**Kick-off: waterproof digital servo for 1/10 crawlers**

Crawler drivers shift gears and lock differentials by radio, in mud and water. Our dealers need a small waterproof servo that survives this. We plan 50,000 a year at a factory cost of 14 US dollars or less, packed with a long and a short arm.

**Performance**
- 7 kg at 10 mm from the axis at stall (0.69 N m) on 8.4 V, and 0.23 N m held lastingly.
- 60 degrees in 0.06 s unloaded (1000 degrees/s).
- 120 degrees of commanded travel, with stops beyond it.
- Free play at the output under 1.5 degrees.

**Fit in the vehicle**
- The body drops into an opening of 23.5 x 13.5 mm and hangs by ears on its edge, held by two M2 screws 27 mm apart on the long centreline.
- The output axis is on that centreline, 8 mm from one screw.
- At most 33 mm over the ears, 22 mm below the mounting face, and 14.5 mm above it to the bare shaft end. The bay is open below for the lead.
- At most 30 g with its lead.
- The shaft takes standard 25-tooth, 5.9 mm servo arms with an M2.5 screw. Linkage pins are 1.5 mm, and the long arm must reach at least 17 mm.

**Electrical**
- 4.8 to 8.4 V from the receiver, 18 W at peak.
- Position command by pulses of 1 to 2 ms.
- A three-way socket at 2.54 mm pitch for 0.64 mm square pins, reaching 200 mm from the case.

**Environment**
- Mud, splashes and 10 minutes under 0.5 m of water. We print no ingress class on the pack.
- Air up to 35 °C.

Processes and suppliers are open. Please show how each target is met, and say plainly where it is not.

## Design

Positions are in mm: x along the body from its middle, z up from its underside. The ears rest at z = 17.4.

**1. What 7 kg at 10 mm does to a small shaft**
The payload is 69 N. An arm's blade sits at about z = 31.5, well above any bearing, so the shaft sees a large tilting load as well as 0.69 N m. The speed is 167 rpm.

**2. Motor and ratio: held between speed and power**
- A coreless brushed motor, 10 across and 12 long, runs at 35,000 rpm on 8.4 V and gives 6.1 mN m at 2.8 A.
- Speed allows a ratio of at most 35,000 / 167 = 210. I take 205.
- Unlimited, the motor draws 8.4 x 2.8 = 23.5 W, over the 18 W allowed. The controller therefore caps it at 2.15 A, or 4.7 mN m. It must also hold the draw to 17 W, which isn't in the model yet.
- With an assumed 0.75 efficiency, the output gives 4.7 mN m x 205 x 0.75 = 0.72 N m.
- A brushless motor would wear less, but needs a third bridge leg and commutation. The cost aim rules it out.

**3. Motor upright, beside the output**
A motor lying along the body needs 12 plus a 2.1 shaft, and the position sensor another 8. That is 22.1, against 21 inside 1 mm walls. Upright, the motor stands at x = 5.5 and the sensor lies under the output at x = -5.5, with all gears above.

**4. Four gear stages on two pins**
- Three stages need 5.9 to 1 each: 41 teeth on a 7-tooth pinion, or 12.4 across at module 0.3. The case is 10.9 wide inside.
- Four stages of 26/7, 29/8, 30/7 and 32/9 keep every wheel under 9.9. One module throughout needs only one hob size, which serves cost.
- The first and third gears share a pin at x = 0.65. The second turns at x = 6.1, above the motor.
- The last mesh carries 0.69 / 0.0048 = 144 N, so it gets the widest face, 3.1.
- The loaded gears are 420 stainless, hardened. The first wheel is soft 303 and the motor pinion brass.
- Metal injection moulding suits the volume, but 0.3 % of a 9.87 wheel is 0.03, twice the 0.015 backlash allowance. The gears are turned and hobbed.

**5. The middle pin takes both meshes at once**
- The third gear's two tooth forces add: 144 + 44 = 188 N.
- The 1.23 pin is held 7.1 apart, behind the bushes' flared mouths, and the gear spreads the force over 5.1, so bending is 188 x (7.1 / 4 - 5.1 / 8) = 214 N mm, or about 1,170 MPa. That calls for a ground pin of 62 HRC. Its fatigue under reversing stalls must be worked out before release.
- Brass bushes spread its end loads over the nylon.

**6. Output shaft: two ball bearings, one narrow neck**
- The bearings' middles are 10.25 apart. At stall the upper one carries 69 x 18.3 / 10.25 = 123 N from the payload and 81 N from the gear, 204 N together. The 6 x 10 x 2.5 bearing is rated 218 N static. A stall at 0.74 N m would use that up, so the current cap must be set by the measured torque.
- The lower one, 3 x 9 x 2.5, carries up to 126 N of its 187 N.
- A plain upper bush is cheaper, but at a friction of 0.12 it takes 0.12 x 204 N x 3 mm = 73 mN m, a tenth of the torque.
- The third wheel overlaps the 4.2 hub, so the shaft has a 3.1 neck there. Torsion in it is 16 x 690 / (pi x 3.1³) = 118 MPa. The bearings' forces, 54 N below from the payload and 81 N above from the gear, bend it by at most 54 x 6.95 + 81 x 3.3 = 643 N mm, or 220 MPa. Together they make √(220² + 3 x 118²) = 300 MPa, against a yield of about 1,300 for hardened 420. The neck's corners are drawn sharp, though: they need a radius, and a fatigue sum with the notch.

**7. Knowing and limiting the angle**
- A potentiometer reads the output itself. It is absolute at power-up and cheaper than a magnet and chip. Its split blade springs in a socket of the shaft, without play.
- A tab under the output wheel meets two lugs of the gear deck at 90 degrees each way.

**8. An aluminium waist between nylon caps**
- Lasting torque needs 0.7 A, or 0.7² x 3 ohm = 1.5 W of heat. The motor is glued into an aluminium middle case that spreads it.
- Die-cast zinc suits the volume, but about 1.7 cm³ of it adds nearly 7 g and breaks the 30 g limit.
- The caps carry little heat and much shape, so they are moulded in PA6-GF30. The ears belong to the top cap.

**9. Eight ways in for water**
- Two case joints: silicone cords 0.85 high in grooves 0.68 deep, squeezed by a fifth.
- Four screws, which lie inside those cords: an O-ring round each plain shank.
- The shaft: a greased 0.8 O-ring in a 0.655 gap.
- The lead: a rubber grommet squeezed on its cores.

**10. Board and wires**
- One board lies under the sensor and beside the motor. Crush pips on the bottom cap press it against a ledge, so a thick board cannot hold the joint open.
- Two wires go to the motor. Three go to the potentiometer, in a loop that lets the board hang aside while the potentiometer is screwed in.
- The 26 AWG lead has about 280 mm outside the case.

**11. Arms**
Both are moulded nylon with splined hubs. The long one has five 1.6 holes, from 7.7 to 19.3.

**How the pieces are made**
- Middle case: sawn from an extruded profile, milled from both ends, anodised. The deck's seat and the bearing's come from one set-up, because they line up the gears.
- Caps, deck and arms: injection moulded.
- Output gear: turned and hobbed. Its spline is broached into a relief, then the part is hardened and its journals ground.
- Bushes: turned brass. Gaskets and grommet: compression moulded. Pad: die-cut foam. Control board: etched FR4, with its parts placed and reflowed.
- Bought: motor, potentiometer, bearings, pins, screws, O-rings and socket.

**Order of assembly**
1. Press the wheels on their pinions, the motor pinion on its shaft, and the bush and the second gear's pin into the deck. Glue the middle pin into its bush.
2. Put the lower bearing and deck into the middle case from above, and glue the motor in from below.
3. Fit the first and second gears. Lower the output and third gears together, because the third wheel lies in the neck. Grease everything.
4. Fit the top cap with its bush, shaft seal, gasket and bearing.
5. Push in the wired potentiometer from below, centre and screw it, stow the board and solder the motor.
6. Slide the bottom cap with its grommet, gasket and pad up the lead, and close it with four long screws from below. Then fit the socket to the lead. Removing the screws gives access to the board and, with the top cap off, to the gears.

**Check against the brief**
- Stall torque, 0.69 N m: 0.72 calculated. The margin rests on the assumed efficiency; to be tested. Below 0.72 efficiency, the motor must be stronger.
- Lasting 0.23 N m: missed in still air at 35 °C. 1.5 W over 2,500 mm² at 12 W/m²K is a 50 K rise, to 85 °C, and the controller shuts off at 65 °C. With air moving over the case, it is to be tested. At 65 °C the case sheds only 0.0025 m² x 12 x 30 K = 0.9 W. The board's 50 mA can take 0.4 W of it, and the warm winding's 3.6 ohm raise the motor's loss to 0.7² x 3.6 = 1.8 W. A brushed motor that loses only 0.5 W at the same torque would be at least twice as big, too much for the opening and the 30 g. Would you make room for one, or accept 0.23 x √(0.5 / 1.8) = 0.12 N m in still air?
- Speed: 35,000 / 205 gives 0.059 s before friction, which may take only 2 % of the speed. To be tested; if it takes more, the motor must be faster.
- Travel: met, 120 degrees inside stops at ±90.
- Free play: about 0.9 degrees estimated; to be tested.
- Opening, screws and axis: met, with a 23 x 13 body for 23.5 x 13.5, slots 27 apart and the axis 8 from one screw.
- Over ears, below and above the mounting face: met, at 30, 20 and 12.8 of 33, 22 and 14.5.
- Mass: met, 26 g of 30 by budget.
- Spline, arm screw, linkage pins and reach: met, with 25 teeth on 5.9, M2.5, 1.6 holes for 1.5 pins, and 19.3 reach for 17.
- Supply: to be tested. The board is planned for 4.8 to 8.4 V.
- Peak power, 18 W: missed as modelled, and to be tested with the firmware. With the 2.15 A cap alone, the motor could draw 8.4 x 2.15 = 18 W, which would leave nothing for the board. The controller must therefore also trim the motor's duty while it turns, to hold its draw to 17 W. The board adds 8.4 x 0.05 = 0.4 W, which makes 17.4 W and leaves 0.6 W for errors in measuring the current. Stall keeps its 2.15 A, which takes 2.15² x 3.6 ohm = 16.6 W even with a warm winding.
- Pulse command: to be tested with the firmware.
- Socket and lead: met, 2.54 pitch for 0.64 pins, and about 280 mm for 200.
- Mud, splashes and immersion: to be tested. Only 0.37 of nylon stands outside the bottom gasket's groove, and 0.2 between the groove and each screw hole. If these walls bulge or leak, cord and groove must be narrower.
- Cost, 14 dollars at 50,000 a year: not costed; every piece must be priced before release. The brushed motor, single module, potentiometer and moulded caps serve it.

**Still open**
- The last mesh's flanks see an estimated 2,200 MPa at stall. They wear if worked near that, and that they bear stalls isn't shown: the contact lowest on the pinion's teeth must be worked out, and the face widened if it fails.
- A linkage in the 7.7 hole at full stall puts about 240 N on the upper bearing, over its rating. That hole must go from both arms, or the bearing must be stronger. A ball joint centred 3 mm outside the blade's middle also passes the rating at 10 mm: 204 + 69 x 3 / 10.25 = 224 N. Will your linkages use one? Then the bearing must change.
- Stalling against a stop lug presses about 100 MPa on nylon. The stops are for faults, not for daily use, but damp PA6-GF30 gives way near that pressure. The lugs need a larger face, or a metal one.

The model below still has the present motor. I will not release it until the lasting torque is settled, because another motor could change the case.

design.py (build123d, millimetres) builds the pieces and their assembly, and ends with product, the parts list, where each made piece names the folder of its shop programs. Its other words: bodies: what moves as one, the first standing still; joins: how the copies of a body hold; joints: a tree, each at 0 in the pose drawn; couples: gears, screws, belts and cables; cables: drawn only; order: each copy with the way it comes from, and how far; show: about six seconds of the product at work; beside: lies by the product; yearly: how many are made in a year; spec: the ratings, loads, sizes and flows of such a product; drives: what moves each axis; tools: tool points with their payload. Part 1 of 2:

FILE: design.py
"""Waterproof digital micro servo, 7 kg cm, with its lead, two arms and arm screw.

Case pieces are drawn upright about the middle of the bottom face: X along the case, Z along the output.
Gears, bearings and screws are drawn about their own axes."""
import math

from build123d import *


# Case
CASE_L, CASE_W, CASE_R = 23, 13, 0.6
LOW_JOINT, TOP_JOINT = 3, 17.4  # heights of the two case joints
SHOULDER, PLINTH_TOP, CROWN_TOP = 24.5, 25.3, 26.5
EAR_SPAN, EAR_T = 30, 2.6
EAR_PITCH, EAR_SLOT, EAR_LIP_R = 27, 2.2, 1  # open slots for M2 mounting screws
PLINTH_W, PLINTH_FROM, PLINTH_TO, PLINTH_R = 12.2, -11.1, 8.2, 3.2
CROWN_W, RAMP_FOOT, RAMP_HEAD = 10, 10.5, 8.9  # the raised crown ends in a ramp over the motor
BROW_L, BROW_H = 0.9, 0.5  # and in a bevel round the output, which fades into its sides
EDGE_R, WALL, DRAFT, LEAD_IN = 0.3, 1, 0.6, 0.3
ROOM_L, ROOM_W, ROOM_R = 20.2, 9.4, 0.8  # the inside of both caps
OUT_X = -5.5  # output axis

# Case screws and their seals
SCREW_X, SCREW_Y = 9.6, 4.6
SCREW_D, SCREW_L, SCREW_THREAD_L, SCREW_PITCH, SCREW_HEAD_D, SCREW_HEAD_H = 1.2, 22.5, 5, 0.4, 2.6, 0.6
SCREW_CLEAR, SCREW_GUIDE, SCREW_PILOT, SCREW_BOSS_R, SCREW_NOTCH_R = 1.45, 1.25, 0.95, 1.6, 0.8
HEAD_WELL_D, HEAD_SEAT = 2.7, 0.7  # 0.015 N m seats a head with 50 N on a ledge of 2.8 mm2
PILOT_FROM, PILOT_END = 20.3, 23.8  # the screws bite two diameters deep and stop 0.6 short
HEAD_RING_CORD, HEAD_RING_WELL_D, HEAD_RING_WELL_H = 0.4, 1.8, 0.52  # squeezed by a quarter against the plain shank

# Case gaskets: round-edged cords in closed grooves of the caps, outside the screws
UPPER_GASKET_L, LOWER_GASKET_L, GASKET_W, GASKET_R = 22.3, 21.56, 11.56, 1  # along the cord's middle
GASKET_T, GASKET_H, GROOVE_W, GROOVE_H = 0.55, 0.85, 0.7, 0.68  # squeezed by a fifth, the cord fills 85 % of its groove

# Middle case: an extruded profile with two bores, recessed at both ends
RECESS_L, RECESS_W, POCKET_R = 21.2, 10.9, 1.6
BOARD_SEAT_FROM, BOARD_SEAT_TO, BOARD_SEAT_W = -10.3, 4.2, 10.9
PARTS_ROOM_FROM, PARTS_ROOM_TO, PARTS_ROOM_W, PARTS_ROOM_H = -10, 3.2, 9.9, 1.3
FIT, PILOT_FIT = 0.05, 0.02  # play a side where a moulding enters the middle case, and at the pilots that line up the gears
END_WINDOW_W, SIDE_WINDOW_W = 5.6, 4  # the top cap's pilot is open where the wheels come near the wall
BEARING_PRESS, BUSH_PRESS = 0.04, 0.02  # they hold in the nylon during assembly; the closed case traps them

# Gear train: 26/7 x 29/8 x 30/7 x 32/9 = 205 to 1; contact ratios 1.24, 1.26, 1.24 and 1.31
MODULE = 0.3
# Each stage: teeth of pinion and wheel, their centres, and what comes off their diameters for a land at the tips and room at the roots
STAGE_1, STAGE_2 = (7, 26, 4.85, 0.08, 0.05), (8, 29, 5.45, 0.08, 0.05)
STAGE_3, STAGE_4 = (7, 30, 5.45, 0.08, 0.05), (9, 32, 6.15, 0.05, 0)
PRESSURE_ANGLE, SHIFT, BACKLASH = 20, 0.55, 0.015  # pinions are shifted out; the wheels take the backlash
TIP_CHAMFER = 0.1


def centres(stage):
    return stage[2]


def ratio(stage):
    return stage[1] / stage[0]


def wheel_shift(stage):
    """A wheel is shifted in until it meshes at the stage's centres."""
    teeth, alpha = stage[0] + stage[1], math.radians(PRESSURE_ANGLE)
    working = math.acos(MODULE * teeth * math.cos(alpha) / (2 * centres(stage)))
    return round(teeth * (math.tan(working) - working - math.tan(alpha) + alpha) / (2 * math.tan(alpha)) - SHIFT, 2)


def pinion_d(stage):
    return MODULE * (stage[0] + 2 + 2 * SHIFT) - stage[3]


def wheel_d(stage):
    return MODULE * (stage[1] + 2 + 2 * wheel_shift(stage)) - stage[4]


MID_X = OUT_X + centres(STAGE_4)  # pin of the first and third compound gears
FAR_X = MID_X + centres(STAGE_3)  # pin of the second, above the motor
MOTOR_X = MID_X + centres(STAGE_1)
GEAR_GAP = 0.12  # room round the tooth tips
MID_BORE, FAR_BORE, GEAR_PLAY, MID_PIN_L, FAR_PIN_L = 1.25, 0.9, 0.02, 11, 8  # the play leaves the output 0.9 degrees of backlash
MID_PIN_D, FAR_PIN_D = MID_BORE - GEAR_PLAY, FAR_BORE - GEAR_PLAY
DECK_BUSH_D, DECK_BUSH_L, DECK_BUSH_MOUTH = 2.4, 1.28, 1.35  # brass bushes spread the middle pin's 190 N at stall over the nylon
FLANGE_D, FLANGE_T = 3, 0.2  # the deck bush seats on a flange, and the first gear runs on it
CAP_BUSH_D, CAP_BUSH_L, CAP_BUSH_MOUTH = 1.9, 3.2, 1.6
PRESS = 0.01  # the two hard wheels are pressed onto the ground stubs of their pinions' teeth, and the far pin into its post
WHEEL_1_PRESS = 0.03  # the first pinion's stubs sink into its soft wheel like a knurl
WHEEL_1_Z, WHEEL_1_T, WHEEL_1_BORE, PINION_1_L = 15.3, 0.6, 2.5, 1.5
WHEEL_2_Z, WHEEL_2_T, WHEEL_2_BORE = 16, 0.75, 2.4
BELL_D, BELL_ROOM_D, BELL_ROOM_H, BELL_H = 6.7, 5.1, 2.35, 4  # the second wheel is a bell over the deck's post
WHEEL_2_KEY_L = 0.65  # below its keys the bore is plain, and centres it on the pinion
PINION_2_Z, PINION_2_L = WHEEL_2_Z + BELL_ROOM_H, 3.55
WHEEL_3_Z, WHEEL_3_T, WHEEL_3_BORE = 20.3, 1.35, 2.9
KEYWAY_W, KEYWAY_H = 0.6, 0.2  # the second and third wheels have a keyway for each stub
PINION_3_Z, PINION_3_L, SPIGOT_D = 16.83, 5.1, 1.9  # a plain spigot keeps its teeth off the second wheel's
MOTOR_PINION_Z, MOTOR_PINION_L = 14.7, 1.45

# Output gear
SPLINE_TEETH, SPLINE_D, SPLINE_TOP = 25, 5.9, 30.2  # the standard 25T servo spline
SPLINE_ROOT_D, SPLINE_LAND, SPLINE_ROOT_LAND, SPLINE_CHAMFER = 5.3, 0.25, 0.1, 0.4
RELIEF_D, RELIEF_W = 5.2, 0.5  # the grooves don't run out on the shaft, but into a relief for the broach, inside the crown
OUT_WHEEL_Z, OUT_WHEEL_T = 17, 3.1
NECK_D, COLLAR_D, COLLAR_T = 3.1, 6.6, 0.25  # the third wheel runs in the neck
HUB_D, HUB_END, LAND_D = 4.2, 11.8, 3.9  # the land bears on the lower bearing's inner ring
SOCKET_L, SOCKET_W, SOCKET_H = 2, 1.1, 1.6
BLADE_SLIT, BLADE_SPRING = 0.3, 0.02  # the potentiometer's split blade slides in the socket: no play, and no end thrust
ARM_SCREW_D, ARM_SCREW_PITCH, ARM_SCREW_L, ARM_SCREW_HEAD_D, ARM_SCREW_HEAD_H = 2.5, 0.45, 6, 5, 2.1
ARM_TAP_DRILL, ARM_TAP_L, ARM_DRILL_L = 2.05, 5.8, 6.8
STOP_Z, STOP_R, STOP_W, STOP_ROOT_R = 15.4, 4.2, 2, 1.6  # a tab under the wheel stops the output at 90 degrees each way
COLLAR_TOP, END_FLOAT, JOURNAL_PLAY = 22.05, 0.1, 0.01  # the case screws never load the bearings
UPPER_BEARING, UPPER_BEARING_Z = (6, 10, 2.5), COLLAR_TOP + END_FLOAT  # bore, outside, width; 200 N at stall with the payload, rated 218
LOWER_BEARING, LOWER_BEARING_Z = (3, 9, 2.5), 11.9
LOWER_BEARING_TOP = LOWER_BEARING_Z + LOWER_BEARING[2]
SEAL_BORE, SEAL_CORD, SEAL_WELL_D, SEAL_WELL_TOP, SHAFT_HOLE_D = 5.8, 0.8, 7.3, 25.7, 6.2

# Gear deck
DECK_Z, DECK_TOP, HUB_HOLE_D = 14, 15.2, 5
POST_D, POST_TOP, PINION_ROOM_D, PINION_ROOM_TOP, FAR_PIN_Z = 4.8, 18.3, 3.2, 16.3, 16.8
LUG_Y, LUG_L, LUG_TOP = 2.65, 3.5, 16.85
GATE_NOTCH_L, GATE_NOTCH_W = 2.4, 0.5  # the gate's stub stays in a notch, clear of the case wall
RIB_Z = 22  # underside of the top cap's pin bosses

# Motor and potentiometer
MOTOR_D, MOTOR_L, MOTOR_BORE, MOTOR_SHAFT_D, MOTOR_SHAFT_L = 10, 12, 10.05, 0.8, 2.1
MOTOR_KNURL_D = 0.87  # the shaft is knurled where the pinion sits
PAD_L, PAD_W, PAD_T = 6, 4, 1.5  # foam between motor and bottom cap
MOTOR_NOSE_D, MOTOR_NOSE_H, MOTOR_END_D, MOTOR_END_H, MOTOR_TAB_Y, MOTOR_TAB_H = 3.5, 0.5, 9, 1.1, 2.9, 0.8
FLOOR, TAB_ROOM_W = 1.4, 7.4  # the bottom cap's floor is hollowed to one wall under the motor's tabs and wires
POT_Z, POT_D, POT_BORE, POT_H, POT_BUSH_D, POT_BUSH_H, POT_SHAFT_D, POT_SHAFT_L = 11.2, 8, 8.05, 3, 4.7, 0.35, 2.2, 2
POT_EAR_R, POT_EAR_ANGLE, POT_EAR_D, POT_EAR_T, EAR_ROOM_W = 5.8, 40, 2.8, 0.8, 3
POT_SCREW_L, POT_SCREW_PILOT = 4, 1.1
POT_TAB_X, POT_TAB_PITCH, POT_TAB_H = 3.4, 1.2, 1

# Board, grommet and lead
BOARD_Z, BOARD_T, BOARD_END_X, BOARD_GAP, RAIL_END_X = 3.8, 0.8, 2.9, 0.15, 2
PIP_D, PIP_TIP_D, PIP_H, PIP_PITCH, PIP_Y = 0.4, 0.2, 0.2, 9, 5  # a thick board crushes these pips, and the cap still closes on its gasket
MOTOR_PAD_X, MOTOR_PAD_Y, POT_PAD_X, LEAD_PAD_PITCH = -0.1, 3.2, -1, 1.6
LEAD_HOLE, WIRE_HOLE = 0.7, 0.5
MOTOR_WIRE_D, POT_WIRE_D, SLACK_X = 0.6, 0.5, -6.5  # the potentiometer's wires turn back here, so that the board can be held aside
LEAD_X, CORE_D, CORE_PITCH = -8.3, 1.3, 1.25
GROMMET_L, GROMMET_W, GROMMET_STEP, GROMMET_H = 3.1, 5.8, 1.1, 2.6
GROMMET_NECK_L, GROMMET_NECK_W, GROMMET_FLANGE_T, GROMMET_SQUEEZE = 2.4, 5, 0.6, 0.05
CORE_HOLE, CORE_SLIT = 1.1, 0.3  # the grommet is squeezed by a quarter between lead and cap
PLUG_L, PLUG_W, PLUG_T, PLUG_PITCH = 14.5, 7.9, 2.6, 2.54  # JR servo socket for 0.64 square pins
CONTACT_FROM, CONTACT_TO, CONTACT_W = 1, 12.5, 1.1

# Arms, sized to fit the spline
ARM_HUB_D, ARM_HUB_H, ARM_T, ARM_TIP_R, ARM_BLEND_R = 7.9, 5.4, 1.9, 2.1, 0.6
ARM_FIRST_HOLE, ARM_HOLE_PITCH, ARM_HOLE_D = 7.7, 2.9, 1.6
LONG_ARM_HOLES, SHORT_ARM_HOLES, LONG_ARM_RINGED, SHORT_ARM_RINGED = 5, 3, 4, 3
EJECTOR_D, EJECTOR_MARK = 3.2, 0.1  # an ejector sleeve leaves a ring round one hole
ARM_SPLINE_H, ARM_GRIP = 3.2, 0.02  # an arm pushes on tight by the flanks of its teeth
ARM_HEAD_WELL_D, ARM_HEAD_WELL_H, ARM_SCREW_HOLE = 5.2, 1, 2.7
GUSSET_Y, GUSSET_T, GUSSET_END, GUSSET_H = 1.3, 0.8, 5.6, 4

UP = (Align.CENTER, Align.CENTER, Align.MIN)
DOWN = (Align.CENTER, Align.CENTER, Align.MAX)
CORNERS = [(i * SCREW_X, j * SCREW_Y) for i in (-1, 1) for j in (-1, 1)]


def level(z):
    return Plane.XY.offset(z)


def polar(r, degrees):
    return (r * math.cos(math.radians(degrees)), r * math.sin(math.radians(degrees)))


POT_EAR, POT_EAR_Z = polar(POT_EAR_R, POT_EAR_ANGLE), POT_Z - POT_H + POT_EAR_T


def involute_outline(teeth, shift, tip_d, thinner=0.0):
    """Involute teeth with the first on +X, thinner by so much on the pitch circle."""
    alpha, pitch_r = math.radians(PRESSURE_ANGLE), MODULE * teeth / 2
    base_r, tip_r, root_r = pitch_r * math.cos(alpha), tip_d / 2, pitch_r - MODULE * (1.25 - shift)
    half = (MODULE * (math.pi / 2 + 2 * shift * math.tan(alpha)) - thinner) / (2 * pitch_r) + math.tan(alpha) - alpha
    rolls = [math.sqrt(max((r / base_r) ** 2 - 1, 0)) for r in (root_r, tip_r)]
    steps = [rolls[0] + (rolls[1] - rolls[0]) * math.sqrt(k / 4) for k in range(5)]
    flank = [(base_r * math.hypot(1, t), math.degrees(half - t + math.atan(t))) for t in steps]
    foot, pitch, edges = flank[0][1], 360 / teeth, []
    for at in (k * pitch for k in range(teeth)):
        rising = [polar(r, at - a) for r, a in flank]
        falling = [polar(r, at + a) for r, a in reversed(flank)]
        roots = [polar(root_r, at + a) for a in (-foot, foot, pitch / 2, pitch - foot)]
        edges += [Edge.make_spline([Vector(p) for p in side]) for side in (rising, falling)]
        edges += [Edge.make_three_point_arc(rising[-1], polar(tip_r, at), falling[0]), Edge.make_three_point_arc(*roots[1:])]
        if root_r < base_r:
            edges += [Edge.make_line(roots[0], rising[0]), Edge.make_line(falling[-1], roots[1])]
    outline = Face(Wire.combine(edges)[0])
    return outline if outline.normal_at().Z > 0 else -outline


def pinion_outline(stage):
    return involute_outline(stage[0], SHIFT, pinion_d(stage))


def wheel_outline(stage):
    return involute_outline(stage[1], wheel_shift(stage), wheel_d(stage), BACKLASH)


def spline_groove(k, wider=0.0, deeper=0.0):
    """The four corners of the groove after tooth k; an arm's tooth is wider at each flank, and stands clear at tip and root."""
    pitch, tip_r, root_r = 360 / SPLINE_TEETH, SPLINE_D / 2, SPLINE_ROOT_D / 2
    mouth, floor = math.pi * tip_r / SPLINE_TEETH - SPLINE_LAND / 2, SPLINE_ROOT_LAND / 2
    slope = (mouth - floor) / (tip_r - root_r)
    more = wider * math.hypot(1, slope) + deeper * slope
    return [polar(r + deeper, (k + 0.5) * pitch + math.degrees(side * (half + more) / (r + deeper)))
            for r, half, side in ((tip_r, mouth, -1), (root_r, floor, -1), (root_r, floor, 1), (tip_r, mouth, 1))]


def corner_posts(radius):
    """Each corner of the case, out to so far round its screw."""
    with BuildSketch() as posts:
        with GridLocations(CASE_L, CASE_W, 2, 2):
            RectangleRounded(2 * (CASE_L / 2 - SCREW_X + radius), 2 * (CASE_W / 2 - SCREW_Y + radius), radius)
    return posts.sketch


def gasket_groove(length):
    with BuildSketch() as groove:
        RectangleRounded(length + GROOVE_W, GASKET_W + GROOVE_W, GASKET_R + GROOVE_W / 2)
        RectangleRounded(length - GROOVE_W, GASKET_W - GROOVE_W, GASKET_R - GROOVE_W / 2, mode=Mode.SUBTRACT)
    return groove.sketch


def blend(x, z, radius):
    """The section of a fillet that stands on a floor at z, against the +X side of a wall at x."""
    with BuildSketch() as section:
        with Locations((x + radius, z + radius)):
            Rectangle(radius + EDGE_R, radius, align=(Align.MAX, Align.MAX))
            Circle(radius, mode=Mode.SUBTRACT)
    return section.sketch


def make_middle_case():
    with BuildPart() as case:
        with BuildSketch(level(LOW_JOINT)):
            RectangleRounded(CASE_L, CASE_W, CASE_R)
            with Locations((MOTOR_X, 0)):
                Circle(MOTOR_BORE / 2, mode=Mode.SUBTRACT)
            with Locations((OUT_X, 0)):
                Circle(POT_BORE / 2, mode=Mode.SUBTRACT)
        extrude(amount=TOP_JOINT - LOW_JOINT)
        with BuildSketch(level(DECK_Z)):  # seat of the gear deck and of the top cap's pilot
            RectangleRounded(RECESS_L, RECESS_W, POCKET_R)
        extrude(amount=TOP_JOINT - DECK_Z, mode=Mode.SUBTRACT)
        with Locations((OUT_X, 0, DECK_Z)):  # seat of the lower bearing
            CounterSinkHole(LOWER_BEARING[1] / 2, LOWER_BEARING[1] / 2 + LEAD_IN, DECK_Z - LOWER_BEARING_Z, 90)
        with BuildSketch(level(LOW_JOINT)):  # seat of the board
            with Locations(((BOARD_SEAT_FROM + BOARD_SEAT_TO) / 2, 0)):
                RectangleRounded(BOARD_SEAT_TO - BOARD_SEAT_FROM, BOARD_SEAT_W, POCKET_R)
        extrude(amount=BOARD_Z + BOARD_T - LOW_JOINT, mode=Mode.SUBTRACT)
        with BuildSketch(level(BOARD_Z + BOARD_T)):  # room for its parts, inside a ledge
            with Locations(((PARTS_ROOM_FROM + PARTS_ROOM_TO) / 2, 0)):
                RectangleRounded(PARTS_ROOM_TO - PARTS_ROOM_FROM, PARTS_ROOM_W, POCKET_R)
        extrude(amount=PARTS_ROOM_H, mode=Mode.SUBTRACT)
        with BuildSketch(level(LOW_JOINT)):  # slot that clocks the potentiometer by its ear
            with Locations((OUT_X, 0)):
                SlotCenterPoint(polar(POT_EAR_R / 2, POT_EAR_ANGLE), POT_EAR, EAR_ROOM_W)
        extrude(amount=POT_EAR_Z - LOW_JOINT, mode=Mode.SUBTRACT)
        with Locations((OUT_X + POT_EAR[0], POT_EAR[1], DECK_Z)):
            Hole(POT_SCREW_PILOT / 2, DECK_Z - POT_EAR_Z)
        with Locations(*CORNERS):
            Cylinder(SCREW_CLEAR / 2, TOP_JOINT, align=UP, mode=Mode.SUBTRACT)
    return case.part


def make_top_cap():
    ceiling = SHOULDER - WALL
    bore, outside, width = UPPER_BEARING
    with BuildPart() as hollow:  # the gear room, less the bosses that stand in it
        with BuildSketch(level(DECK_TOP)):
            RectangleRounded(ROOM_L, ROOM_W, ROOM_R)
        extrude(amount=ceiling - DECK_TOP, taper=DRAFT)
        fillet(hollow.edges().group_by(Axis.Z)[-1], EDGE_R)
        with BuildSketch(level(ceiling)):
            with Locations(((MID_X + RAMP_HEAD - WALL) / 2, 0)):
                RectangleRounded(RAMP_HEAD - WALL - MID_X, CROWN_W - 2 * WALL, ROOM_R)
        extrude(amount=CROWN_TOP - SHOULDER, taper=DRAFT)
        fillet(hollow.edges().group_by(Axis.Z)[-1], EDGE_R)
        with BuildSketch(level(DECK_TOP)):  # screw bosses, joined fully to the corners
            add(corner_posts(SCREW_BOSS_R))
        extrude(amount=ceiling - DECK_TOP, taper=-DRAFT, mode=Mode.SUBTRACT)
        with BuildSketch(level(RIB_Z)):  # bearing housing, and the rib that carries both pins
            with Locations((OUT_X, 0)):
                Circle(outside / 2 + WALL)
            with Locations((MID_X, 0)):
                Circle(CAP_BUSH_D / 2 + WALL)
            with Locations((FAR_X, 0)):
                Circle(FAR_PIN_D / 2 + WALL)
            with Locations(((MID_X + CASE_L / 2) / 2, 0)):
                Rectangle(CASE_L / 2 - MID_X, WALL)
        extrude(amount=CROWN_TOP - RIB_Z, mode=Mode.SUBTRACT)
        with Locations((OUT_X, 0, DECK_TOP)):  # room for the output wheel, and the bearing's way in
            Cone(outside / 2 + 0.1, outside / 2 + 0.01, UPPER_BEARING_Z - DECK_TOP, align=UP)
    with BuildPart() as pilot:  # it lines the cap up in the middle case, and holds the deck down
        with BuildSketch(level(DECK_TOP + LEAD_IN)) as outline:
            RectangleRounded(RECESS_L - 2 * PILOT_FIT, RECESS_W - 2 * PILOT_FIT, POCKET_R)
        extrude(amount=TOP_JOINT - DECK_TOP - LEAD_IN)
        extrude(outline.sketch, amount=-LEAD_IN, taper=25)
        with BuildSketch(level(DECK_TOP)):
            Rectangle(CASE_L, END_WINDOW_W)
            with Locations((OUT_X, 0)):
                Rectangle(SIDE_WINDOW_W, CASE_W)
            add(corner_posts(SCREW_NOTCH_R))
            with Locations((FAR_X, 0)):
                Circle(wheel_d(STAGE_2) / 2 + GEAR_GAP)
        extrude(amount=TOP_JOINT - DECK_TOP, taper=DRAFT, mode=Mode.SUBTRACT)
    with BuildPart() as cap:
        with BuildSketch(level(TOP_JOINT)) as ears:
            RectangleRounded(EAR_SPAN, CASE_W, CASE_R)
            with GridLocations(EAR_SPAN, 0, 2, 1):
                SlotCenterToCenter(EAR_SPAN - EAR_PITCH, EAR_SLOT, mode=Mode.SUBTRACT)
            fillet(ears.vertices().filter_by(lambda v: abs(v.X) > EAR_SPAN / 2 - 0.01 and abs(v.Y) < EAR_SLOT), EAR_LIP_R)
        extrude(amount=EAR_T, taper=DRAFT)
        fillet(cap.edges().group_by(Axis.Z)[-1], EDGE_R)
        with BuildSketch(level(TOP_JOINT)):
            RectangleRounded(CASE_L, CASE_W, CASE_R)
        extrude(amount=SHOULDER - TOP_JOINT, taper=DRAFT)
        fillet(cap.edges().group_by(Axis.Z)[-1], EDGE_R)
        with BuildSketch(Plane.XZ):  # blends at the roots of the ears
            add(blend(CASE_L / 2 - EAR_T * math.tan(math.radians(DRAFT)), TOP_JOINT + EAR_T, EDGE_R))
            mirror(about=Plane.YZ)
        extrude(amount=CASE_W / 2 - CASE_R, both=True)
        with BuildSketch(level(SHOULDER)):
            with Locations(((PLINTH_FROM + PLINTH_TO) / 2, 0)):
                RectangleRounded(PLINTH_TO - PLINTH_FROM, PLINTH_W, PLINTH_R)
        extrude(amount=PLINTH_TOP - SHOULDER, taper=DRAFT)
        fillet(cap.edges().group_by(Axis.Z)[-1], EDGE_R)
        with BuildPart() as crown:
            with BuildSketch(level(SHOULDER)):
                with Locations((OUT_X, 0)):
                    Circle(CROWN_W / 2)
                    Rectangle(RAMP_FOOT - OUT_X, CROWN_W, align=(Align.MIN, Align.CENTER))
            extrude(amount=CROWN_TOP - SHOULDER, taper=DRAFT)
            fillet(crown.edges().group_by(Axis.Z)[-1].filter_by(lambda e: e.center().X < RAMP_HEAD), EDGE_R)
            with BuildSketch(Plane.XZ):
                Polygon((RAMP_FOOT, SHOULDER), (RAMP_FOOT, CROWN_TOP), (RAMP_HEAD, CROWN_TOP), align=None)
            extrude(amount=CROWN_W, both=True, mode=Mode.SUBTRACT)
            with BuildSketch(Plane.YZ.offset(OUT_X + BROW_L)):
                Polygon((CROWN_W / 2, CROWN_TOP), (CROWN_W / 2 + BROW_L, CROWN_TOP - BROW_H), (CROWN_W / 2 + BROW_L, CROWN_TOP), align=None)
            revolve(axis=Axis((OUT_X + BROW_L, 0, 0), (0, 0, 1)), revolution_arc=180, mode=Mode.SUBTRACT)
        add(pilot.part)
        add(hollow.part, mode=Mode.SUBTRACT)
        with BuildSketch(level(TOP_JOINT)):
            add(gasket_groove(UPPER_GASKET_L))
        extrude(amount=GROOVE_H, mode=Mode.SUBTRACT)
        with BuildSketch(Plane.XZ.shift_origin((OUT_X, 0, 0))):  # bearing seat with lead-in, relief, seal well and shaft hole
            seat_top, r = UPPER_BEARING_Z + width, (outside - BEARING_PRESS) / 2
            Polygon((0, UPPER_BEARING_Z), (outside / 2 + 0.01, UPPER_BEARING_Z), (r, UPPER_BEARING_Z + LEAD_IN), (r, seat_top), (r - 0.5, seat_top), (r - 0.5, seat_top + 0.1),
                    (SEAL_WELL_D / 2 + 0.1, seat_top + 0.1), (SEAL_WELL_D / 2, seat_top + 0.25), (SEAL_WELL_D / 2, SEAL_WELL_TOP), (SHAFT_HOLE_D / 2, SEAL_WELL_TOP),
                    (SHAFT_HOLE_D / 2, CROWN_TOP), (0, CROWN_TOP), align=None)
        revolve(axis=Axis((OUT_X, 0, 0), (0, 0, 1)), mode=Mode.SUBTRACT)
        with Locations((MID_X, 0, RIB_Z)):
            Cylinder((CAP_BUSH_D - BUSH_PRESS) / 2, CAP_BUSH_L, align=UP, mode=Mode.SUBTRACT)
        with Locations(Location((FAR_X, 0, RIB_Z), (180, 0, 0))):
            CounterSinkHole(FAR_BORE / 2, FAR_BORE / 2 + LEAD_IN, FAR_PIN_Z + FAR_PIN_L + 0.2 - RIB_Z, 60)
        with Locations(*[Location((*p, TOP_JOINT), (180, 0, 0)) for p in CORNERS]):  # the screws bite above the output wheel
            CounterBoreHole(SCREW_PILOT / 2, SCREW_GUIDE / 2, PILOT_FROM - TOP_JOINT, PILOT_END - TOP_JOINT)
    return cap.part


def make_bottom_cap():
    rail_x, rail_top = (SCREW_NOTCH_R - SCREW_X + RAIL_END_X) / 2, BOARD_Z - PIP_H
    with BuildPart() as cap:
        with BuildSketch():
            RectangleRounded(CASE_L, CASE_W, CASE_R)
        extrude(amount=LOW_JOINT)
        fillet(cap.edges().group_by(Axis.Z)[0], EDGE_R)
        with BuildSketch(level(LOW_JOINT)):  # two rails pilot the cap
            with Locations((rail_x, 0)):
                Rectangle(RAIL_END_X + SCREW_X - SCREW_NOTCH_R, BOARD_SEAT_W - 2 * FIT)
        extrude(amount=rail_top - LOW_JOINT)
        chamfer(cap.edges().group_by(Axis.Z)[-1].filter_by(Axis.X), 0.15)
        with BuildSketch(level(FLOOR)):
            RectangleRounded(ROOM_L, ROOM_W, ROOM_R)
            add(corner_posts(SCREW_BOSS_R), mode=Mode.SUBTRACT)
        extrude(amount=LOW_JOINT - FLOOR, mode=Mode.SUBTRACT)
        fillet(cap.faces().filter_by(Axis.Z).group_by(Axis.Z)[1].edges(), EDGE_R)
        with Locations((0, 0, LOW_JOINT)):
            Box(CASE_L, ROOM_W, BOARD_Z - LOW_JOINT, align=UP, mode=Mode.SUBTRACT)
        with Locations((rail_x, 0, rail_top)):  # their pips clamp the board by its edges
            with GridLocations(PIP_PITCH, 2 * PIP_Y, 2, 2):
                Cone(PIP_D / 2, PIP_TIP_D / 2, PIP_H, align=UP)
        with BuildSketch(level(WALL)):
            with Locations((MOTOR_X / 2, 0)):
                SlotCenterToCenter(MOTOR_X, TAB_ROOM_W)
        extrude(amount=FLOOR - WALL, mode=Mode.SUBTRACT)
        with BuildSketch(level(LOW_JOINT)):
            add(gasket_groove(LOWER_GASKET_L))
        extrude(amount=-GROOVE_H, mode=Mode.SUBTRACT)
        with BuildSketch():
            with Locations((LEAD_X, 0)):
                RectangleRounded(GROMMET_NECK_L - 2 * GROMMET_SQUEEZE, GROMMET_NECK_W - 2 * GROMMET_SQUEEZE, CASE_R)
        extrude(amount=FLOOR, mode=Mode.SUBTRACT)
        with Locations(*CORNERS):
            Cylinder(HEAD_WELL_D / 2, HEAD_SEAT, align=UP, mode=Mode.SUBTRACT)
            Cylinder(HEAD_RING_WELL_D / 2, HEAD_SEAT + HEAD_RING_WELL_H, align=UP, mode=Mode.SUBTRACT)
            Cylinder(SCREW_GUIDE / 2, LOW_JOINT, align=UP, mode=Mode.SUBTRACT)
    return cap.part


def make_gear_deck():
    seat_r = (LOWER_BEARING[1] + PILOT_FIT) / 2
    with BuildPart() as deck:
        with BuildSketch(level(DECK_Z)):
            Rectangle(RECESS_L - 2 * FIT, RECESS_W - 2 * FIT)
            add(corner_posts(SCREW_NOTCH_R), mode=Mode.SUBTRACT)  # the case screws pass the corners
            with Locations((MID_X, FIT - RECESS_W / 2)):
                RectangleRounded(GATE_NOTCH_L, 2 * GATE_NOTCH_W, EDGE_R, mode=Mode.SUBTRACT)
        extrude(amount=DECK_TOP - DECK_Z)
        with BuildSketch(level(DECK_TOP)):  # the output's tab meets these two lugs
            with Locations((OUT_X + STOP_W / 2 + LUG_L / 2, 0)):
                Rectangle(LUG_L, ROOM_W - 4 * FIT)
                Rectangle(LUG_L, 2 * LUG_Y, mode=Mode.SUBTRACT)
        extrude(amount=LUG_TOP - DECK_TOP)
        with Locations((FAR_X, 0, DECK_TOP)):  # post over the motor pinion
            Cylinder(POST_D / 2, POST_TOP - DECK_TOP, align=UP)
        with Locations((MID_X, 0, DECK_TOP)):  # the first wheel reaches the pinion through a window in the post
            Cylinder(wheel_d(STAGE_1) / 2 + GEAR_GAP, POST_TOP - DECK_TOP, align=UP, mode=Mode.SUBTRACT)
        with Locations((MID_X, 0, DECK_Z + DECK_BUSH_L)):
            CounterBoreHole((DECK_BUSH_D - BUSH_PRESS) / 2, FLANGE_D / 2 + FIT, FLANGE_T, DECK_BUSH_L)
        with Locations(Location((OUT_X, 0, DECK_Z), (180, 0, 0))):  # it sits on the lower bearing's outer ring
            CounterBoreHole(HUB_HOLE_D / 2, seat_r, LOWER_BEARING_TOP - DECK_Z, DECK_TOP - DECK_Z)
            Cone(seat_r, seat_r + FIT, 2 * FIT, align=DOWN, mode=Mode.SUBTRACT)
        with Locations((MOTOR_X, 0, DECK_Z)):  # and on the motor's nose
            Cylinder(MOTOR_NOSE_D / 2 + PILOT_FIT, MOTOR_NOSE_H + FIT, align=UP, mode=Mode.SUBTRACT)
            Cylinder(PINION_ROOM_D / 2, PINION_ROOM_TOP - DECK_Z, align=UP, mode=Mode.SUBTRACT)
        with Locations((FAR_X, 0, POST_TOP)):
            CounterSinkHole((FAR_PIN_D - PRESS) / 2, FAR_PIN_D / 2 + FIT, POST_TOP - FAR_PIN_Z, 40)
    return deck.part


def bush(d, length, mouth_d, flanged):
    """z = 0 is the face that the pin enters; the other end leads into the nylon."""
    with BuildPart() as sleeve:
        Cylinder(d / 2, length, align=UP)
        chamfer(sleeve.edges().group_by(Axis.Z)[-1], TIP_CHAMFER)
        if flanged:
            Cylinder(FLANGE_D / 2, FLANGE_T, align=UP)
        with Locations(Rot(180, 0, 0)):
            CounterSinkHole(MID_BORE / 2, mouth_d / 2, length, 60)
    return sleeve.part


def make_deck_bush():
    return bush(DECK_BUSH_D, DECK_BUSH_L, DECK_BUSH_MOUTH, flanged=True)


def make_cap_bush():
    return bush(CAP_BUSH_D, CAP_BUSH_L, CAP_BUSH_MOUTH, flanged=False)


def make_output_gear():
    """Drawn about its axis, with z = 0 at the underside of the wheel."""
    lower_r, upper_r = (LOWER_BEARING[0] - JOURNAL_PLAY) / 2, (UPPER_BEARING[0] - JOURNAL_PLAY) / 2
    wheel_top, collar_z = OUT_WHEEL_Z + OUT_WHEEL_T, COLLAR_TOP - COLLAR_T
    profile = [(0, HUB_END), (lower_r - 0.15, HUB_END), (lower_r, HUB_END + LEAD_IN), (lower_r, LOWER_BEARING_TOP), (LAND_D / 2, LOWER_BEARING_TOP), (LAND_D / 2, STOP_Z),
               (HUB_D / 2, STOP_Z), (HUB_D / 2, wheel_top), (NECK_D / 2, wheel_top), (NECK_D / 2, collar_z), (COLLAR_D / 2, collar_z), (COLLAR_D / 2, COLLAR_TOP),
               (upper_r, COLLAR_TOP), (upper_r, SEAL_WELL_TOP), (upper_r - 0.15, CROWN_TOP - RELIEF_W), (RELIEF_D / 2, CROWN_TOP - RELIEF_W), (RELIEF_D / 2, CROWN_TOP),
               (SPLINE_D / 2, CROWN_TOP), (SPLINE_D / 2, SPLINE_TOP - SPLINE_CHAMFER), (SPLINE_D / 2 - SPLINE_CHAMFER, SPLINE_TOP), (0, SPLINE_TOP)]
    with BuildPart() as gear:
        with BuildSketch(Plane.XZ):
            Polygon(*[(r, z - OUT_WHEEL_Z) for r, z in profile], align=None)
        revolve(axis=Axis.Z)
        extrude(wheel_outline(STAGE_4), amount=OUT_WHEEL_T)
        with BuildSketch() as stop:
            Rectangle(STOP_R, STOP_W, align=(Align.MAX, Align.CENTER))
            Circle(STOP_R, mode=Mode.INTERSECT)
            Circle(HUB_D / 2)
            fillet(stop.vertices().filter_by(lambda v: abs(abs(v.Y) - STOP_W / 2) < 0.001 and v.X > -HUB_D / 2), STOP_ROOT_R)
        extrude(amount=STOP_Z - OUT_WHEEL_Z)
        with BuildSketch(level(SPLINE_TOP - OUT_WHEEL_Z)):
            with PolarLocations(0, SPLINE_TEETH):
                Polygon(*spline_groove(0), polar(SPLINE_D / 2 + EDGE_R, 180 / SPLINE_TEETH), align=None)
        extrude(amount=CROWN_TOP - SPLINE_TOP, mode=Mode.SUBTRACT)
        with Locations((0, 0, SPLINE_TOP - OUT_WHEEL_Z)):
            Hole(ARM_TAP_DRILL / 2, ARM_DRILL_L)
            CounterSinkHole(ARM_SCREW_D / 2, ARM_SCREW_D / 2 + 0.2, ARM_TAP_L, 90)
        with BuildSketch(level(HUB_END - OUT_WHEEL_Z)):
            SlotOverall(SOCKET_L, SOCKET_W)
        extrude(amount=SOCKET_H, mode=Mode.SUBTRACT)
        with Locations((0, 0, HUB_END - OUT_WHEEL_Z)):  # lead-in for the blade
            Cone(SOCKET_W / 2 + LEAD_IN, SOCKET_W / 2 - LEAD_IN, 2 * LEAD_IN, align=UP, mode=Mode.SUBTRACT)
    return gear.part


def stepped_pinion(stage, length, bore, seat_d, seat_from, seat_to, press=PRESS):
    """The teeth run from end to end; where the wheel sits they are turned down to stubs."""
    with BuildPart() as pinion:
        extrude(pinion_outline(stage), amount=length)
        with BuildSketch(level(seat_from)):
            Circle(pinion_d(stage))
            Circle((seat_d + press) / 2, mode=Mode.SUBTRACT)
        extrude(amount=seat_to - seat_from, mode=Mode.SUBTRACT)
        Hole(bore / 2, length)
    return pinion.part


def make_first_wheel():
    with BuildPart() as wheel:
        extrude(wheel_outline(STAGE_1), amount=WHEEL_1_T)
        Hole(WHEEL_1_BORE / 2, WHEEL_1_T)
    return wheel.part


def make_first_pinion():
    return stepped_pinion(STAGE_2, PINION_1_L, MID_BORE, WHEEL_1_BORE, 0, WHEEL_1_T, WHEEL_1_PRESS)


def keyed_bore(stage, seat_d):
    """A reamed bore with a keyway for each tooth of the stage's pinion."""
    with BuildSketch() as bore:
        with PolarLocations(seat_d / 2, stage[0]):
            Rectangle(WALL, KEYWAY_W)
        Circle(seat_d / 2, mode=Mode.INTERSECT)
        Circle(seat_d / 2 - KEYWAY_H)
    return bore.sketch


def make_second_wheel():
    with BuildPart() as wheel:
        extrude(wheel_outline(STAGE_2), amount=WHEEL_2_T)
        Cylinder(BELL_D / 2, BELL_H, align=UP)
        chamfer(wheel.edges().group_by(Axis.Z)[-1], EDGE_R)
        Cylinder(BELL_ROOM_D / 2, BELL_ROOM_H, align=UP, mode=Mode.SUBTRACT)
        Cylinder(WHEEL_2_BORE / 2, BELL_H - WHEEL_2_KEY_L, align=UP, mode=Mode.SUBTRACT)
        extrude(keyed_bore(STAGE_3, WHEEL_2_BORE), amount=BELL_H, mode=Mode.SUBTRACT)
    return wheel.part


def make_second_pinion():
    return stepped_pinion(STAGE_3, PINION_2_L, FAR_BORE, WHEEL_2_BORE, 0, BELL_H - BELL_ROOM_H)


def make_third_wheel():
    with BuildPart() as wheel:
        extrude(wheel_outline(STAGE_3), amount=WHEEL_3_T)
        extrude(keyed_bore(STAGE_4, WHEEL_3_BORE), amount=WHEEL_3_T, mode=Mode.SUBTRACT)
    return wheel.part


def make_third_pinion():
    blank = stepped_pinion(STAGE_4, PINION_3_L, MID_BORE, WHEEL_3_BORE, WHEEL_3_Z - PINION_3_Z, PINION_3_L)
    with BuildPart() as pinion:
        add(blank)
        with BuildSketch():
            Circle(pinion_d(STAGE_4))
            Circle(SPIGOT_D / 2, mode=Mode.SUBTRACT)
        extrude(amount=OUT_WHEEL_Z - PINION_3_Z, mode=Mode.SUBTRACT)
    return pinion.part


def make_motor_pinion():
    with BuildPart() as pinion:
        extrude(pinion_outline(STAGE_1), amount=MOTOR_PINION_L)
        Hole(MOTOR_SHAFT_D / 2, MOTOR_PINION_L)
    return pinion.part


def gasket(length):
    """A closed cord, its middle plane at z = 0."""
    with BuildSketch() as frame:
        RectangleRounded(length, GASKET_W, GASKET_R)
    with BuildPart() as cord:
        with BuildSketch(Plane(frame.wire() @ 0, x_dir=(0, 0, 1), z_dir=frame.wire() % 0)):
            SlotOverall(GASKET_H, GASKET_T)
        sweep(path=frame.wire())
    return cord.part


def make_upper_gasket():
    return gasket(UPPER_GASKET_L)


def make_lower_gasket():
    return gasket(LOWER_GASKET_L)


def make_pad():
    with BuildPart() as pad:
        with BuildSketch():
            RectangleRounded(PAD_L, PAD_W, CASE_R)
        extrude(amount=PAD_T)
    return pad.part


def make_grommet():
    """z = 0 is the bottom cap's outer face."""
    with BuildPart() as grommet:
        with BuildSketch():
            RectangleRounded(GROMMET_L, GROMMET_W, CASE_R)
        extrude(amount=-GROMMET_STEP)
        with BuildSketch(level(-GROMMET_STEP)):
            RectangleRounded(GROMMET_NECK_L, GROMMET_NECK_W, CASE_R)
        extrude(amount=GROMMET_STEP - GROMMET_H, taper=4)
        fillet(grommet.edges().group_by(Axis.Z)[0], 0.2)
        with BuildSketch():
            RectangleRounded(GROMMET_NECK_L, GROMMET_NECK_W, CASE_R)
        extrude(amount=FLOOR)
        with BuildSketch(level(FLOOR)):  # inner flange, tapered to be pulled through the cap
            RectangleRounded(GROMMET_L, GROMMET_W, CASE_R)
        extrude(amount=GROMMET_FLANGE_T)
        chamfer(grommet.edges().group_by(Axis.Z)[-1], EDGE_R)
        with BuildSketch():
            with GridLocations(0, CORE_PITCH, 1, 3):
                Circle(CORE_HOLE / 2)
            Rectangle(CORE_SLIT, 2 * CORE_PITCH)
        extrude(amount=GROMMET_H, both=True, mode=Mode.SUBTRACT)
    return grommet.part


def board_outline():
    start, half = BOARD_SEAT_FROM + BOARD_GAP, BOARD_SEAT_W / 2 - BOARD_GAP
    with BuildSketch() as outline:
        with Locations(((start + BOARD_END_X) / 2, 0)):
            Rectangle(BOARD_END_X - start, 2 * half)
        add(corner_posts(SCREW_NOTCH_R), mode=Mode.SUBTRACT)
        with Locations((MOTOR_X, 0)):
            Circle(MOTOR_D / 2 + 2 * BOARD_GAP, mode=Mode.SUBTRACT)
        chamfer(outline.vertices().filter_by(lambda v: v.X > BOARD_END_X - 0.01 and abs(v.Y) > half - 0.01), EDGE_R)
    return outline.sketch


LEAD_PADS = [(LEAD_X, j * LEAD_PAD_PITCH) for j in (1, 0, -1)]  # ground, supply, signal
POT_PADS = [(POT_PAD_X, j * POT_TAB_PITCH) for j in (1, 0, -1)]  # ground, wiper, 3.3 V
MOTOR_PADS = [(MOTOR_PAD_X, j * MOTOR_PAD_Y) for j in (1, -1)]


def make_board():
    with BuildPart() as board:
        extrude(board_outline(), amount=BOARD_T)
        with Locations(*LEAD_PADS, *MOTOR_PADS):
            Hole(LEAD_HOLE / 2, BOARD_T)
        with Locations(*POT_PADS):
            Hole(WIRE_HOLE / 2, BOARD_T)
    return board.part


def arm(holes, ringed, gussets):
    """z = 0 is the outer face; the splined hub points up."""
    tip_x = ARM_FIRST_HOLE + (holes - 1) * ARM_HOLE_PITCH
    lean = math.degrees(math.acos((ARM_HUB_D / 2 - ARM_TIP_R) / tip_x))
    (hub_x, hub_y), (end_x, end_y) = polar(ARM_HUB_D / 2, lean), polar(ARM_TIP_R, lean)
    with BuildPart() as lever:
        with BuildSketch() as blade:
            with BuildLine():
                ThreePointArc((hub_x, hub_y), (-ARM_HUB_D / 2, 0), (hub_x, -hub_y))
                Line((hub_x, -hub_y), (tip_x + end_x, -end_y))
                ThreePointArc((tip_x + end_x, -end_y), (tip_x + ARM_TIP_R, 0), (tip_x + end_x, end_y))
                Line((tip_x + end_x, end_y), (hub_x, hub_y))
            make_face()
        extrude(amount=ARM_T)
        fillet(lever.edges().group_by(Axis.Z)[0], EDGE_R)
        with BuildSketch(level(ARM_T)):
            Circle(ARM_HUB_D / 2 - 0.05)
        extrude(amount=ARM_HUB_H - ARM_T, taper=1)
        fillet(lever.edges().group_by(Axis.Z)[-1], 0.2)
        with BuildPart():  # the hub blends into the blade
            with BuildSketch(Plane.XZ):
                add(blend(ARM_HUB_D / 2 - 0.05, ARM_T, ARM_BLEND_R))
            revolve(axis=Axis.Z)
            extrude(blade.sketch, amount=ARM_HUB_H, mode=Mode.INTERSECT)
        if gussets:
            with BuildSketch(Plane.XZ.offset(GUSSET_Y), Plane.XZ.offset(-GUSSET_Y)):
                Polygon((SPLINE_D / 2, ARM_T), (GUSSET_END, ARM_T), (SPLINE_D / 2, GUSSET_H + 0.5), align=None)
            extrude(amount=GUSSET_T / 2, both=True)
        with BuildSketch(level(ARM_HUB_H)):
            Polygon(*[p for k in range(SPLINE_TEETH) for p in spline_groove(k, ARM_GRIP, PILOT_FIT)], align=None)
        extrude(amount=-ARM_SPLINE_H, mode=Mode.SUBTRACT)
        with Locations((0, 0, ARM_HUB_H)):  # lead-in
            Cone(SPLINE_D / 2 - SPLINE_CHAMFER, SPLINE_D / 2 + 0.1, SPLINE_CHAMFER, align=DOWN, mode=Mode.SUBTRACT)
        with Locations(Rot(180, 0, 0)):
            CounterBoreHole(ARM_SCREW_HOLE / 2, ARM_HEAD_WELL_D / 2, ARM_HEAD_WELL_H, ARM_HUB_H)
        with Locations(*[(ARM_FIRST_HOLE + k * ARM_HOLE_PITCH, 0) for k in range(holes)]):
            Hole(ARM_HOLE_D / 2, ARM_T)
        with Locations((ARM_FIRST_HOLE + (ringed - 1) * ARM_HOLE_PITCH, 0, ARM_T)):
            Hole(EJECTOR_D / 2, EJECTOR_MARK)
    return lever.part


def make_long_arm():
    return arm(LONG_ARM_HOLES, LONG_ARM_RINGED, gussets=True)


def make_short_arm():
    return arm(SHORT_ARM_HOLES, SHORT_ARM_RINGED, gussets=False)


# Bought parts
def bearing_ring(size, outer):
    """The outer ring carries the balls and cage as one band"""
    bore, outside, width = size
    land = (outside - bore) / 8
    with BuildPart() as ring:
        with BuildSketch(Plane.XZ):
            with Locations((outside / 2 - land if outer else bore / 2, 0)):
                Rectangle(land, width, align=(Align.MIN, Align.MIN))
            if outer:
                with Locations((bore / 2 + land + 0.02, 0.1)):
                    Rectangle(2 * land, width - 0.2, align=(Align.MIN, Align.MIN))
        revolve(axis=Axis.Z)
    return ring.part


def make_upper_outer_ring():
    return bearing_ring(UPPER_BEARING, outer=True)


def make_upper_inner_ring():
    return bearing_ring(UPPER_BEARING, outer=False)


def make_lower_outer_ring():
    return bearing_ring(LOWER_BEARING, outer=True)


def make_lower_inner_ring():
    return bearing_ring(LOWER_BEARING, outer=False)


def make_motor_can():
    """z = 0 is the front face."""
    with BuildPart() as can:
        Cylinder(MOTOR_D / 2, MOTOR_L - MOTOR_END_H, align=DOWN)
        fillet(can.edges().group_by(Axis.Z)[-1], EDGE_R)
        Cylinder(MOTOR_END_D / 2, MOTOR_L, align=DOWN)  # brush holder
        Cylinder(MOTOR_NOSE_D / 2, MOTOR_NOSE_H, align=UP)
        with Locations(*[(0, j * MOTOR_TAB_Y, -MOTOR_L) for j in (-1, 1)]):
            Box(0.2, 1, MOTOR_TAB_H, align=DOWN)
        with Locations((0, 0, MOTOR_NOSE_H)):
            Hole(MOTOR_SHAFT_D / 2 + 0.02, MOTOR_L - 0.02)
        with BuildSketch(Plane.XZ):  # air gap between can and magnet
            Polygon((0, -0.7), (4.5, -0.7), (4.5, -10.3), (3.7, -10.3), (3.7, -1.7), (0, -1.7), align=None)
        revolve(axis=Axis.Z, mode=Mode.SUBTRACT)
    return can.part


def make_motor_rotor():
    with BuildPart() as rotor:
        with Locations((0, 0, MOTOR_SHAFT_L)):
            Cylinder(MOTOR_SHAFT_D / 2, MOTOR_SHAFT_L + MOTOR_L - MOTOR_NOSE_H, align=DOWN)
            Cylinder(MOTOR_KNURL_D / 2, DECK_Z + MOTOR_SHAFT_L - MOTOR_PINION_Z, align=DOWN)
        chamfer(rotor.edges().group_by(Axis.Z)[-1], 0.1)
        with BuildSketch(Plane.XZ):  # the ironless winding is a cup round the magnet
            Polygon((0, -0.8), (4.35, -0.8), (4.35, -10), (3.85, -10), (3.85, -1.6), (0, -1.6), align=None)
        revolve(axis=Axis.Z)
    return rotor.part


def make_pot_body():
    """z = 0 is the face round the bush."""
    with BuildPart() as body:
        Cylinder(POT_D / 2, POT_H, align=DOWN)
        chamfer(body.edges().group_by(Axis.Z)[-1], LEAD_IN)
        Cylinder(POT_BUSH_D / 2, POT_BUSH_H, align=UP)
        with BuildSketch(level(-POT_H)):
            SlotCenterPoint(polar(POT_EAR_R / 2, POT_EAR_ANGLE), POT_EAR, POT_EAR_D)
        extrude(amount=POT_EAR_T)
        with Locations(POT_EAR):
            Hole(SCREW_CLEAR / 2, POT_H)
        with Locations(*[(POT_TAB_X, j * POT_TAB_PITCH, -POT_H) for j in (-1, 0, 1)]):
            Box(0.2, 0.7, POT_TAB_H, align=DOWN)
        with Locations((0, 0, POT_BUSH_H)):
            Hole(POT_SHAFT_D / 2 + 0.02, POT_H / 2)
        with Locations((0, 0, -0.8)):
            Cylinder(POT_D / 2 - 0.8, 1.2, align=DOWN, mode=Mode.SUBTRACT)
    return body.part


def make_pot_shaft():
    with BuildPart() as shaft:
        with Locations((0, 0, -0.85)):  # wiper carrier
            Cylinder(POT_D / 2 - 1, 1.1, align=DOWN)
            Cylinder(POT_SHAFT_D / 2, 0.85 + POT_BUSH_H + 0.1, align=UP)
        with BuildSketch():
            SlotOverall(SOCKET_L - 0.1, SOCKET_W + BLADE_SPRING)
        extrude(amount=POT_SHAFT_L)
        chamfer(shaft.edges().group_by(Axis.Z)[-1], 0.2)
        with Locations((0, 0, POT_SHAFT_L)):
            Box(SOCKET_L, BLADE_SLIT, SOCKET_H, align=DOWN, mode=Mode.SUBTRACT)
    return shaft.part


def pan_screw(d, length, head_d, head_h):
    """z = 0 is the face that bears; the shank points down."""
    with BuildPart() as screw:
        Cylinder(head_d / 2, head_h, align=UP)
        fillet(screw.edges().group_by(Axis.Z)[-1], 0.5 * head_h)
        with BuildSketch(level(head_h)):  # cross recess
            Rectangle(0.6 * head_d, 0.14 * head_d)
            Rectangle(0.14 * head_d, 0.6 * head_d)
        extrude(amount=-0.6 * head_h, mode=Mode.SUBTRACT)
        Cylinder(d / 2, length, align=DOWN)
        chamfer(screw.edges().group_by(Axis.Z)[0], 0.12 * d)
    return screw.part


def make_case_screw():
    return pan_screw(SCREW_D, SCREW_L, SCREW_HEAD_D, SCREW_HEAD_H)


def make_pot_screw():
    return pan_screw(SCREW_D, POT_SCREW_L, SCREW_HEAD_D, SCREW_HEAD_H)


def make_arm_screw():
    return pan_screw(ARM_SCREW_D, ARM_SCREW_L, ARM_SCREW_HEAD_D, ARM_SCREW_HEAD_H)


def dowel(d, length):
    with BuildPart() as pin:
        Cylinder(d / 2, length, align=UP)
        chamfer(pin.edges().group_by(Axis.Z)[0], d / 20)
        chamfer(pin.edges().group_by(Axis.Z)[-1], d / 5)  # this end finds the top cap
    return pin.part


def make_middle_pin():
    return dowel(MID_PIN_D, MID_PIN_L)


def make_far_pin():
    return dowel(FAR_PIN_D, FAR_PIN_L)

def o_ring(bore, cord):
    with BuildPart() as ring:
        Torus((bore + cord) / 2, cord / 2)
    return ring.part


def make_shaft_seal():
    return o_ring(SEAL_BORE, SEAL_CORD)


def make_screw_seal():
    return o_ring(SCREW_D, HEAD_RING_CORD)


def make_plug():
    """The mouth is at x = 0, the lead enters at x = PLUG_L; the contacts lie side by side along Y."""
    with BuildPart() as plug:
        Box(PLUG_L, PLUG_W, PLUG_T, align=(Align.MIN, Align.CENTER, Align.CENTER))
        chamfer(plug.edges().filter_by(Axis.X).group_by(Axis.Z)[0], EDGE_R)  # keyed by its bevels
        with Locations((0.7 * PLUG_L, 0, PLUG_T / 2)):  # the latch side steps down towards the mouth
            Box(PLUG_L, PLUG_W, 0.2, align=(Align.MAX, Align.CENTER, Align.MAX), mode=Mode.SUBTRACT)
        with GridLocations(0, PLUG_PITCH, 1, 3):
            Box(2 * PLUG_L, CONTACT_W, CONTACT_W, mode=Mode.SUBTRACT)
            Box(1, 1.6, 1.5, mode=Mode.SUBTRACT)
            with Locations((PLUG_L, 0, 0)):
                Box(2 * (PLUG_L - CONTACT_TO), 1.6, 1.6, mode=Mode.SUBTRACT)
    return plug.part


def make_contact():
    """Spring socket and crimp as one square tube"""
    with BuildPart() as contact:
        with Locations((CONTACT_FROM, 0, 0)):
            Box(CONTACT_TO - CONTACT_FROM, CONTACT_W, CONTACT_W, align=(Align.MIN, Align.CENTER, Align.CENTER))
        Box(2 * PLUG_L, 0.64, 0.64, mode=Mode.SUBTRACT)
    return contact.part


LYING = Plane(origin=(0, 0, CASE_W / 2), x_dir=(0, -1, 0), z_dir=(-1, 0, 0)).location
AXIS = (-1, 0, 0)
PLUG_MOUTH, PLUG_HEADING, PLUG_LEAN = (15.1, -16.2), 52, -52
PLUG_Z = PLUG_W / 2 * math.sin(math.radians(-PLUG_LEAN)) + (PLUG_T / 2 - EDGE_R) * math.cos(math.radians(PLUG_LEAN))
PLUG_PLACE = Pos(*PLUG_MOUTH, PLUG_Z) * Rot(0, 0, PLUG_HEADING) * Rot(PLUG_LEAN, 0, 0)
LOOSE_Y, SCREW_LIES_X, LONG_ARM_X, SHORT_ARM_X = -31.5, -18.5, -11, 16.5


def on_axis(x, z, y=0):
    return LYING * Pos(x, y, z)


def spot(x, y, z):
    return tuple(on_axis(x, z, y=y).position)


if __name__ == "__main__":
    case_screw, screw_seal, contact = make_case_screw(), make_screw_seal(), make_contact()
    assembly = Compound(children=[
        LYING * make_middle_case(),  # Middle case-1
        LYING * make_top_cap(),  # Top cap-1
        LYING * make_bottom_cap(),  # Bottom cap-1
        LYING * make_gear_deck(),  # Gear deck-1
        on_axis(OUT_X, OUT_WHEEL_Z) * make_output_gear(),  # Output gear-1
        on_axis(OUT_X, UPPER_BEARING_Z) * make_upper_outer_ring(),  # Upper bearing outer ring-1
        on_axis(OUT_X, UPPER_BEARING_Z) * make_upper_inner_ring(),  # Upper bearing inner ring-1
        on_axis(OUT_X, LOWER_BEARING_Z) * make_lower_outer_ring(),  # Lower bearing outer ring-1
        on_axis(OUT_X, LOWER_BEARING_Z) * make_lower_inner_ring(),  # Lower bearing inner ring-1
        on_axis(OUT_X, SEAL_WELL_TOP - SEAL_CORD / 2) * make_shaft_seal(),  # Shaft seal-1
        on_axis(MID_X, DECK_Z + DECK_BUSH_L) * Rot(180, 0, 0) * make_deck_bush(),  # Deck bush-1
        on_axis(MID_X, RIB_Z) * make_cap_bush(),  # Cap bush-1
        on_axis(MID_X, DECK_Z) * make_middle_pin(),  # Middle pin-1
        on_axis(FAR_X, FAR_PIN_Z) * make_far_pin(),  # Far pin-1
        on_axis(MID_X, PINION_3_Z) * make_third_pinion(),  # Third pinion-1
        on_axis(MID_X, WHEEL_3_Z) * make_third_wheel(),  # Third wheel-1
        on_axis(FAR_X, PINION_2_Z) * make_second_pinion(),  # Second pinion-1
        on_axis(FAR_X, WHEEL_2_Z) * make_second_wheel(),  # Second wheel-1
        on_axis(MID_X, WHEEL_1_Z) * make_first_pinion(),  # First pinion-1
        on_axis(MID_X, WHEEL_1_Z) * make_first_wheel(),  # First wheel-1
        on_axis(MOTOR_X, MOTOR_PINION_Z) * make_motor_pinion(),  # Motor pinion-1
        on_axis(MOTOR_X, DECK_Z) * make_motor_can(),  # Motor can-1
        on_axis(MOTOR_X, DECK_Z) * make_motor_rotor(),  # Motor rotor-1
        on_axis(OUT_X, POT_Z) * make_pot_body(),  # Potentiometer body-1
        on_axis(OUT_X, POT_Z) * make_pot_shaft(),  # Potentiometer shaft-1
        on_axis(OUT_X + POT_EAR[0], POT_EAR_Z - POT_EAR_T, y=POT_EAR[1]) * Rot(180, 0, 0) * make_pot_screw(),  # Potentiometer screw-1
        on_axis(0, BOARD_Z) * make_board(),  # Control board-1
        on_axis(0, TOP_JOINT + GROOVE_H / 2) * make_upper_gasket(),  # Upper gasket-1
        on_axis(0, LOW_JOINT - GROOVE_H / 2) * make_lower_gasket(),  # Lower gasket-1
        on_axis(MOTOR_X, WALL) * make_pad(),  # Insulating pad-1
        on_axis(LEAD_X, 0) * make_grommet(),  # Grommet-1
        *[on_axis(x, HEAD_SEAT + HEAD_RING_WELL_H / 2, y=y) * screw_seal for x, y in CORNERS],  # Screw seal
        *[on_axis(x, HEAD_SEAT, y=y) * Rot(180, 0, 0) * case_screw for x, y in CORNERS],  # Case screw
        PLUG_PLACE * make_plug(),  # Plug housing-1
        *[PLUG_PLACE * Pos(0, j * PLUG_PITCH, 0) * contact for j in (-1, 0, 1)],  # Plug contact
        Pos(LONG_ARM_X, LOOSE_Y, 0) * Rot(0, 0, -3) * make_long_arm(),  # Long arm-1
        Pos(SHORT_ARM_X, LOOSE_Y, 0) * Rot(0, 0, -3) * make_short_arm(),  # Short arm-1
        Pos(SCREW_LIES_X, LOOSE_Y, ARM_SCREW_HEAD_H) * Rot(180, 0, 0) * make_arm_screw(),  # Arm screw-1
    ])


def cable(d, finish, points, first=None, last=None):
    """A cable on the case through the points; at each it runs from the one before to the one after."""
    marks = [Vector(p) for p in points]
    ways = [(b - a).normalized() for a, b in zip(marks[:1] + marks[:-1], marks[1:] + marks[-1:])]
    ways[0], ways[-1] = Vector(first) if first else ways[0], Vector(last) if last else ways[-1]
    return {"d": d, "finish": finish, "through": [["case", list(p), list(w)] for p, w in zip(marks, ways)]}
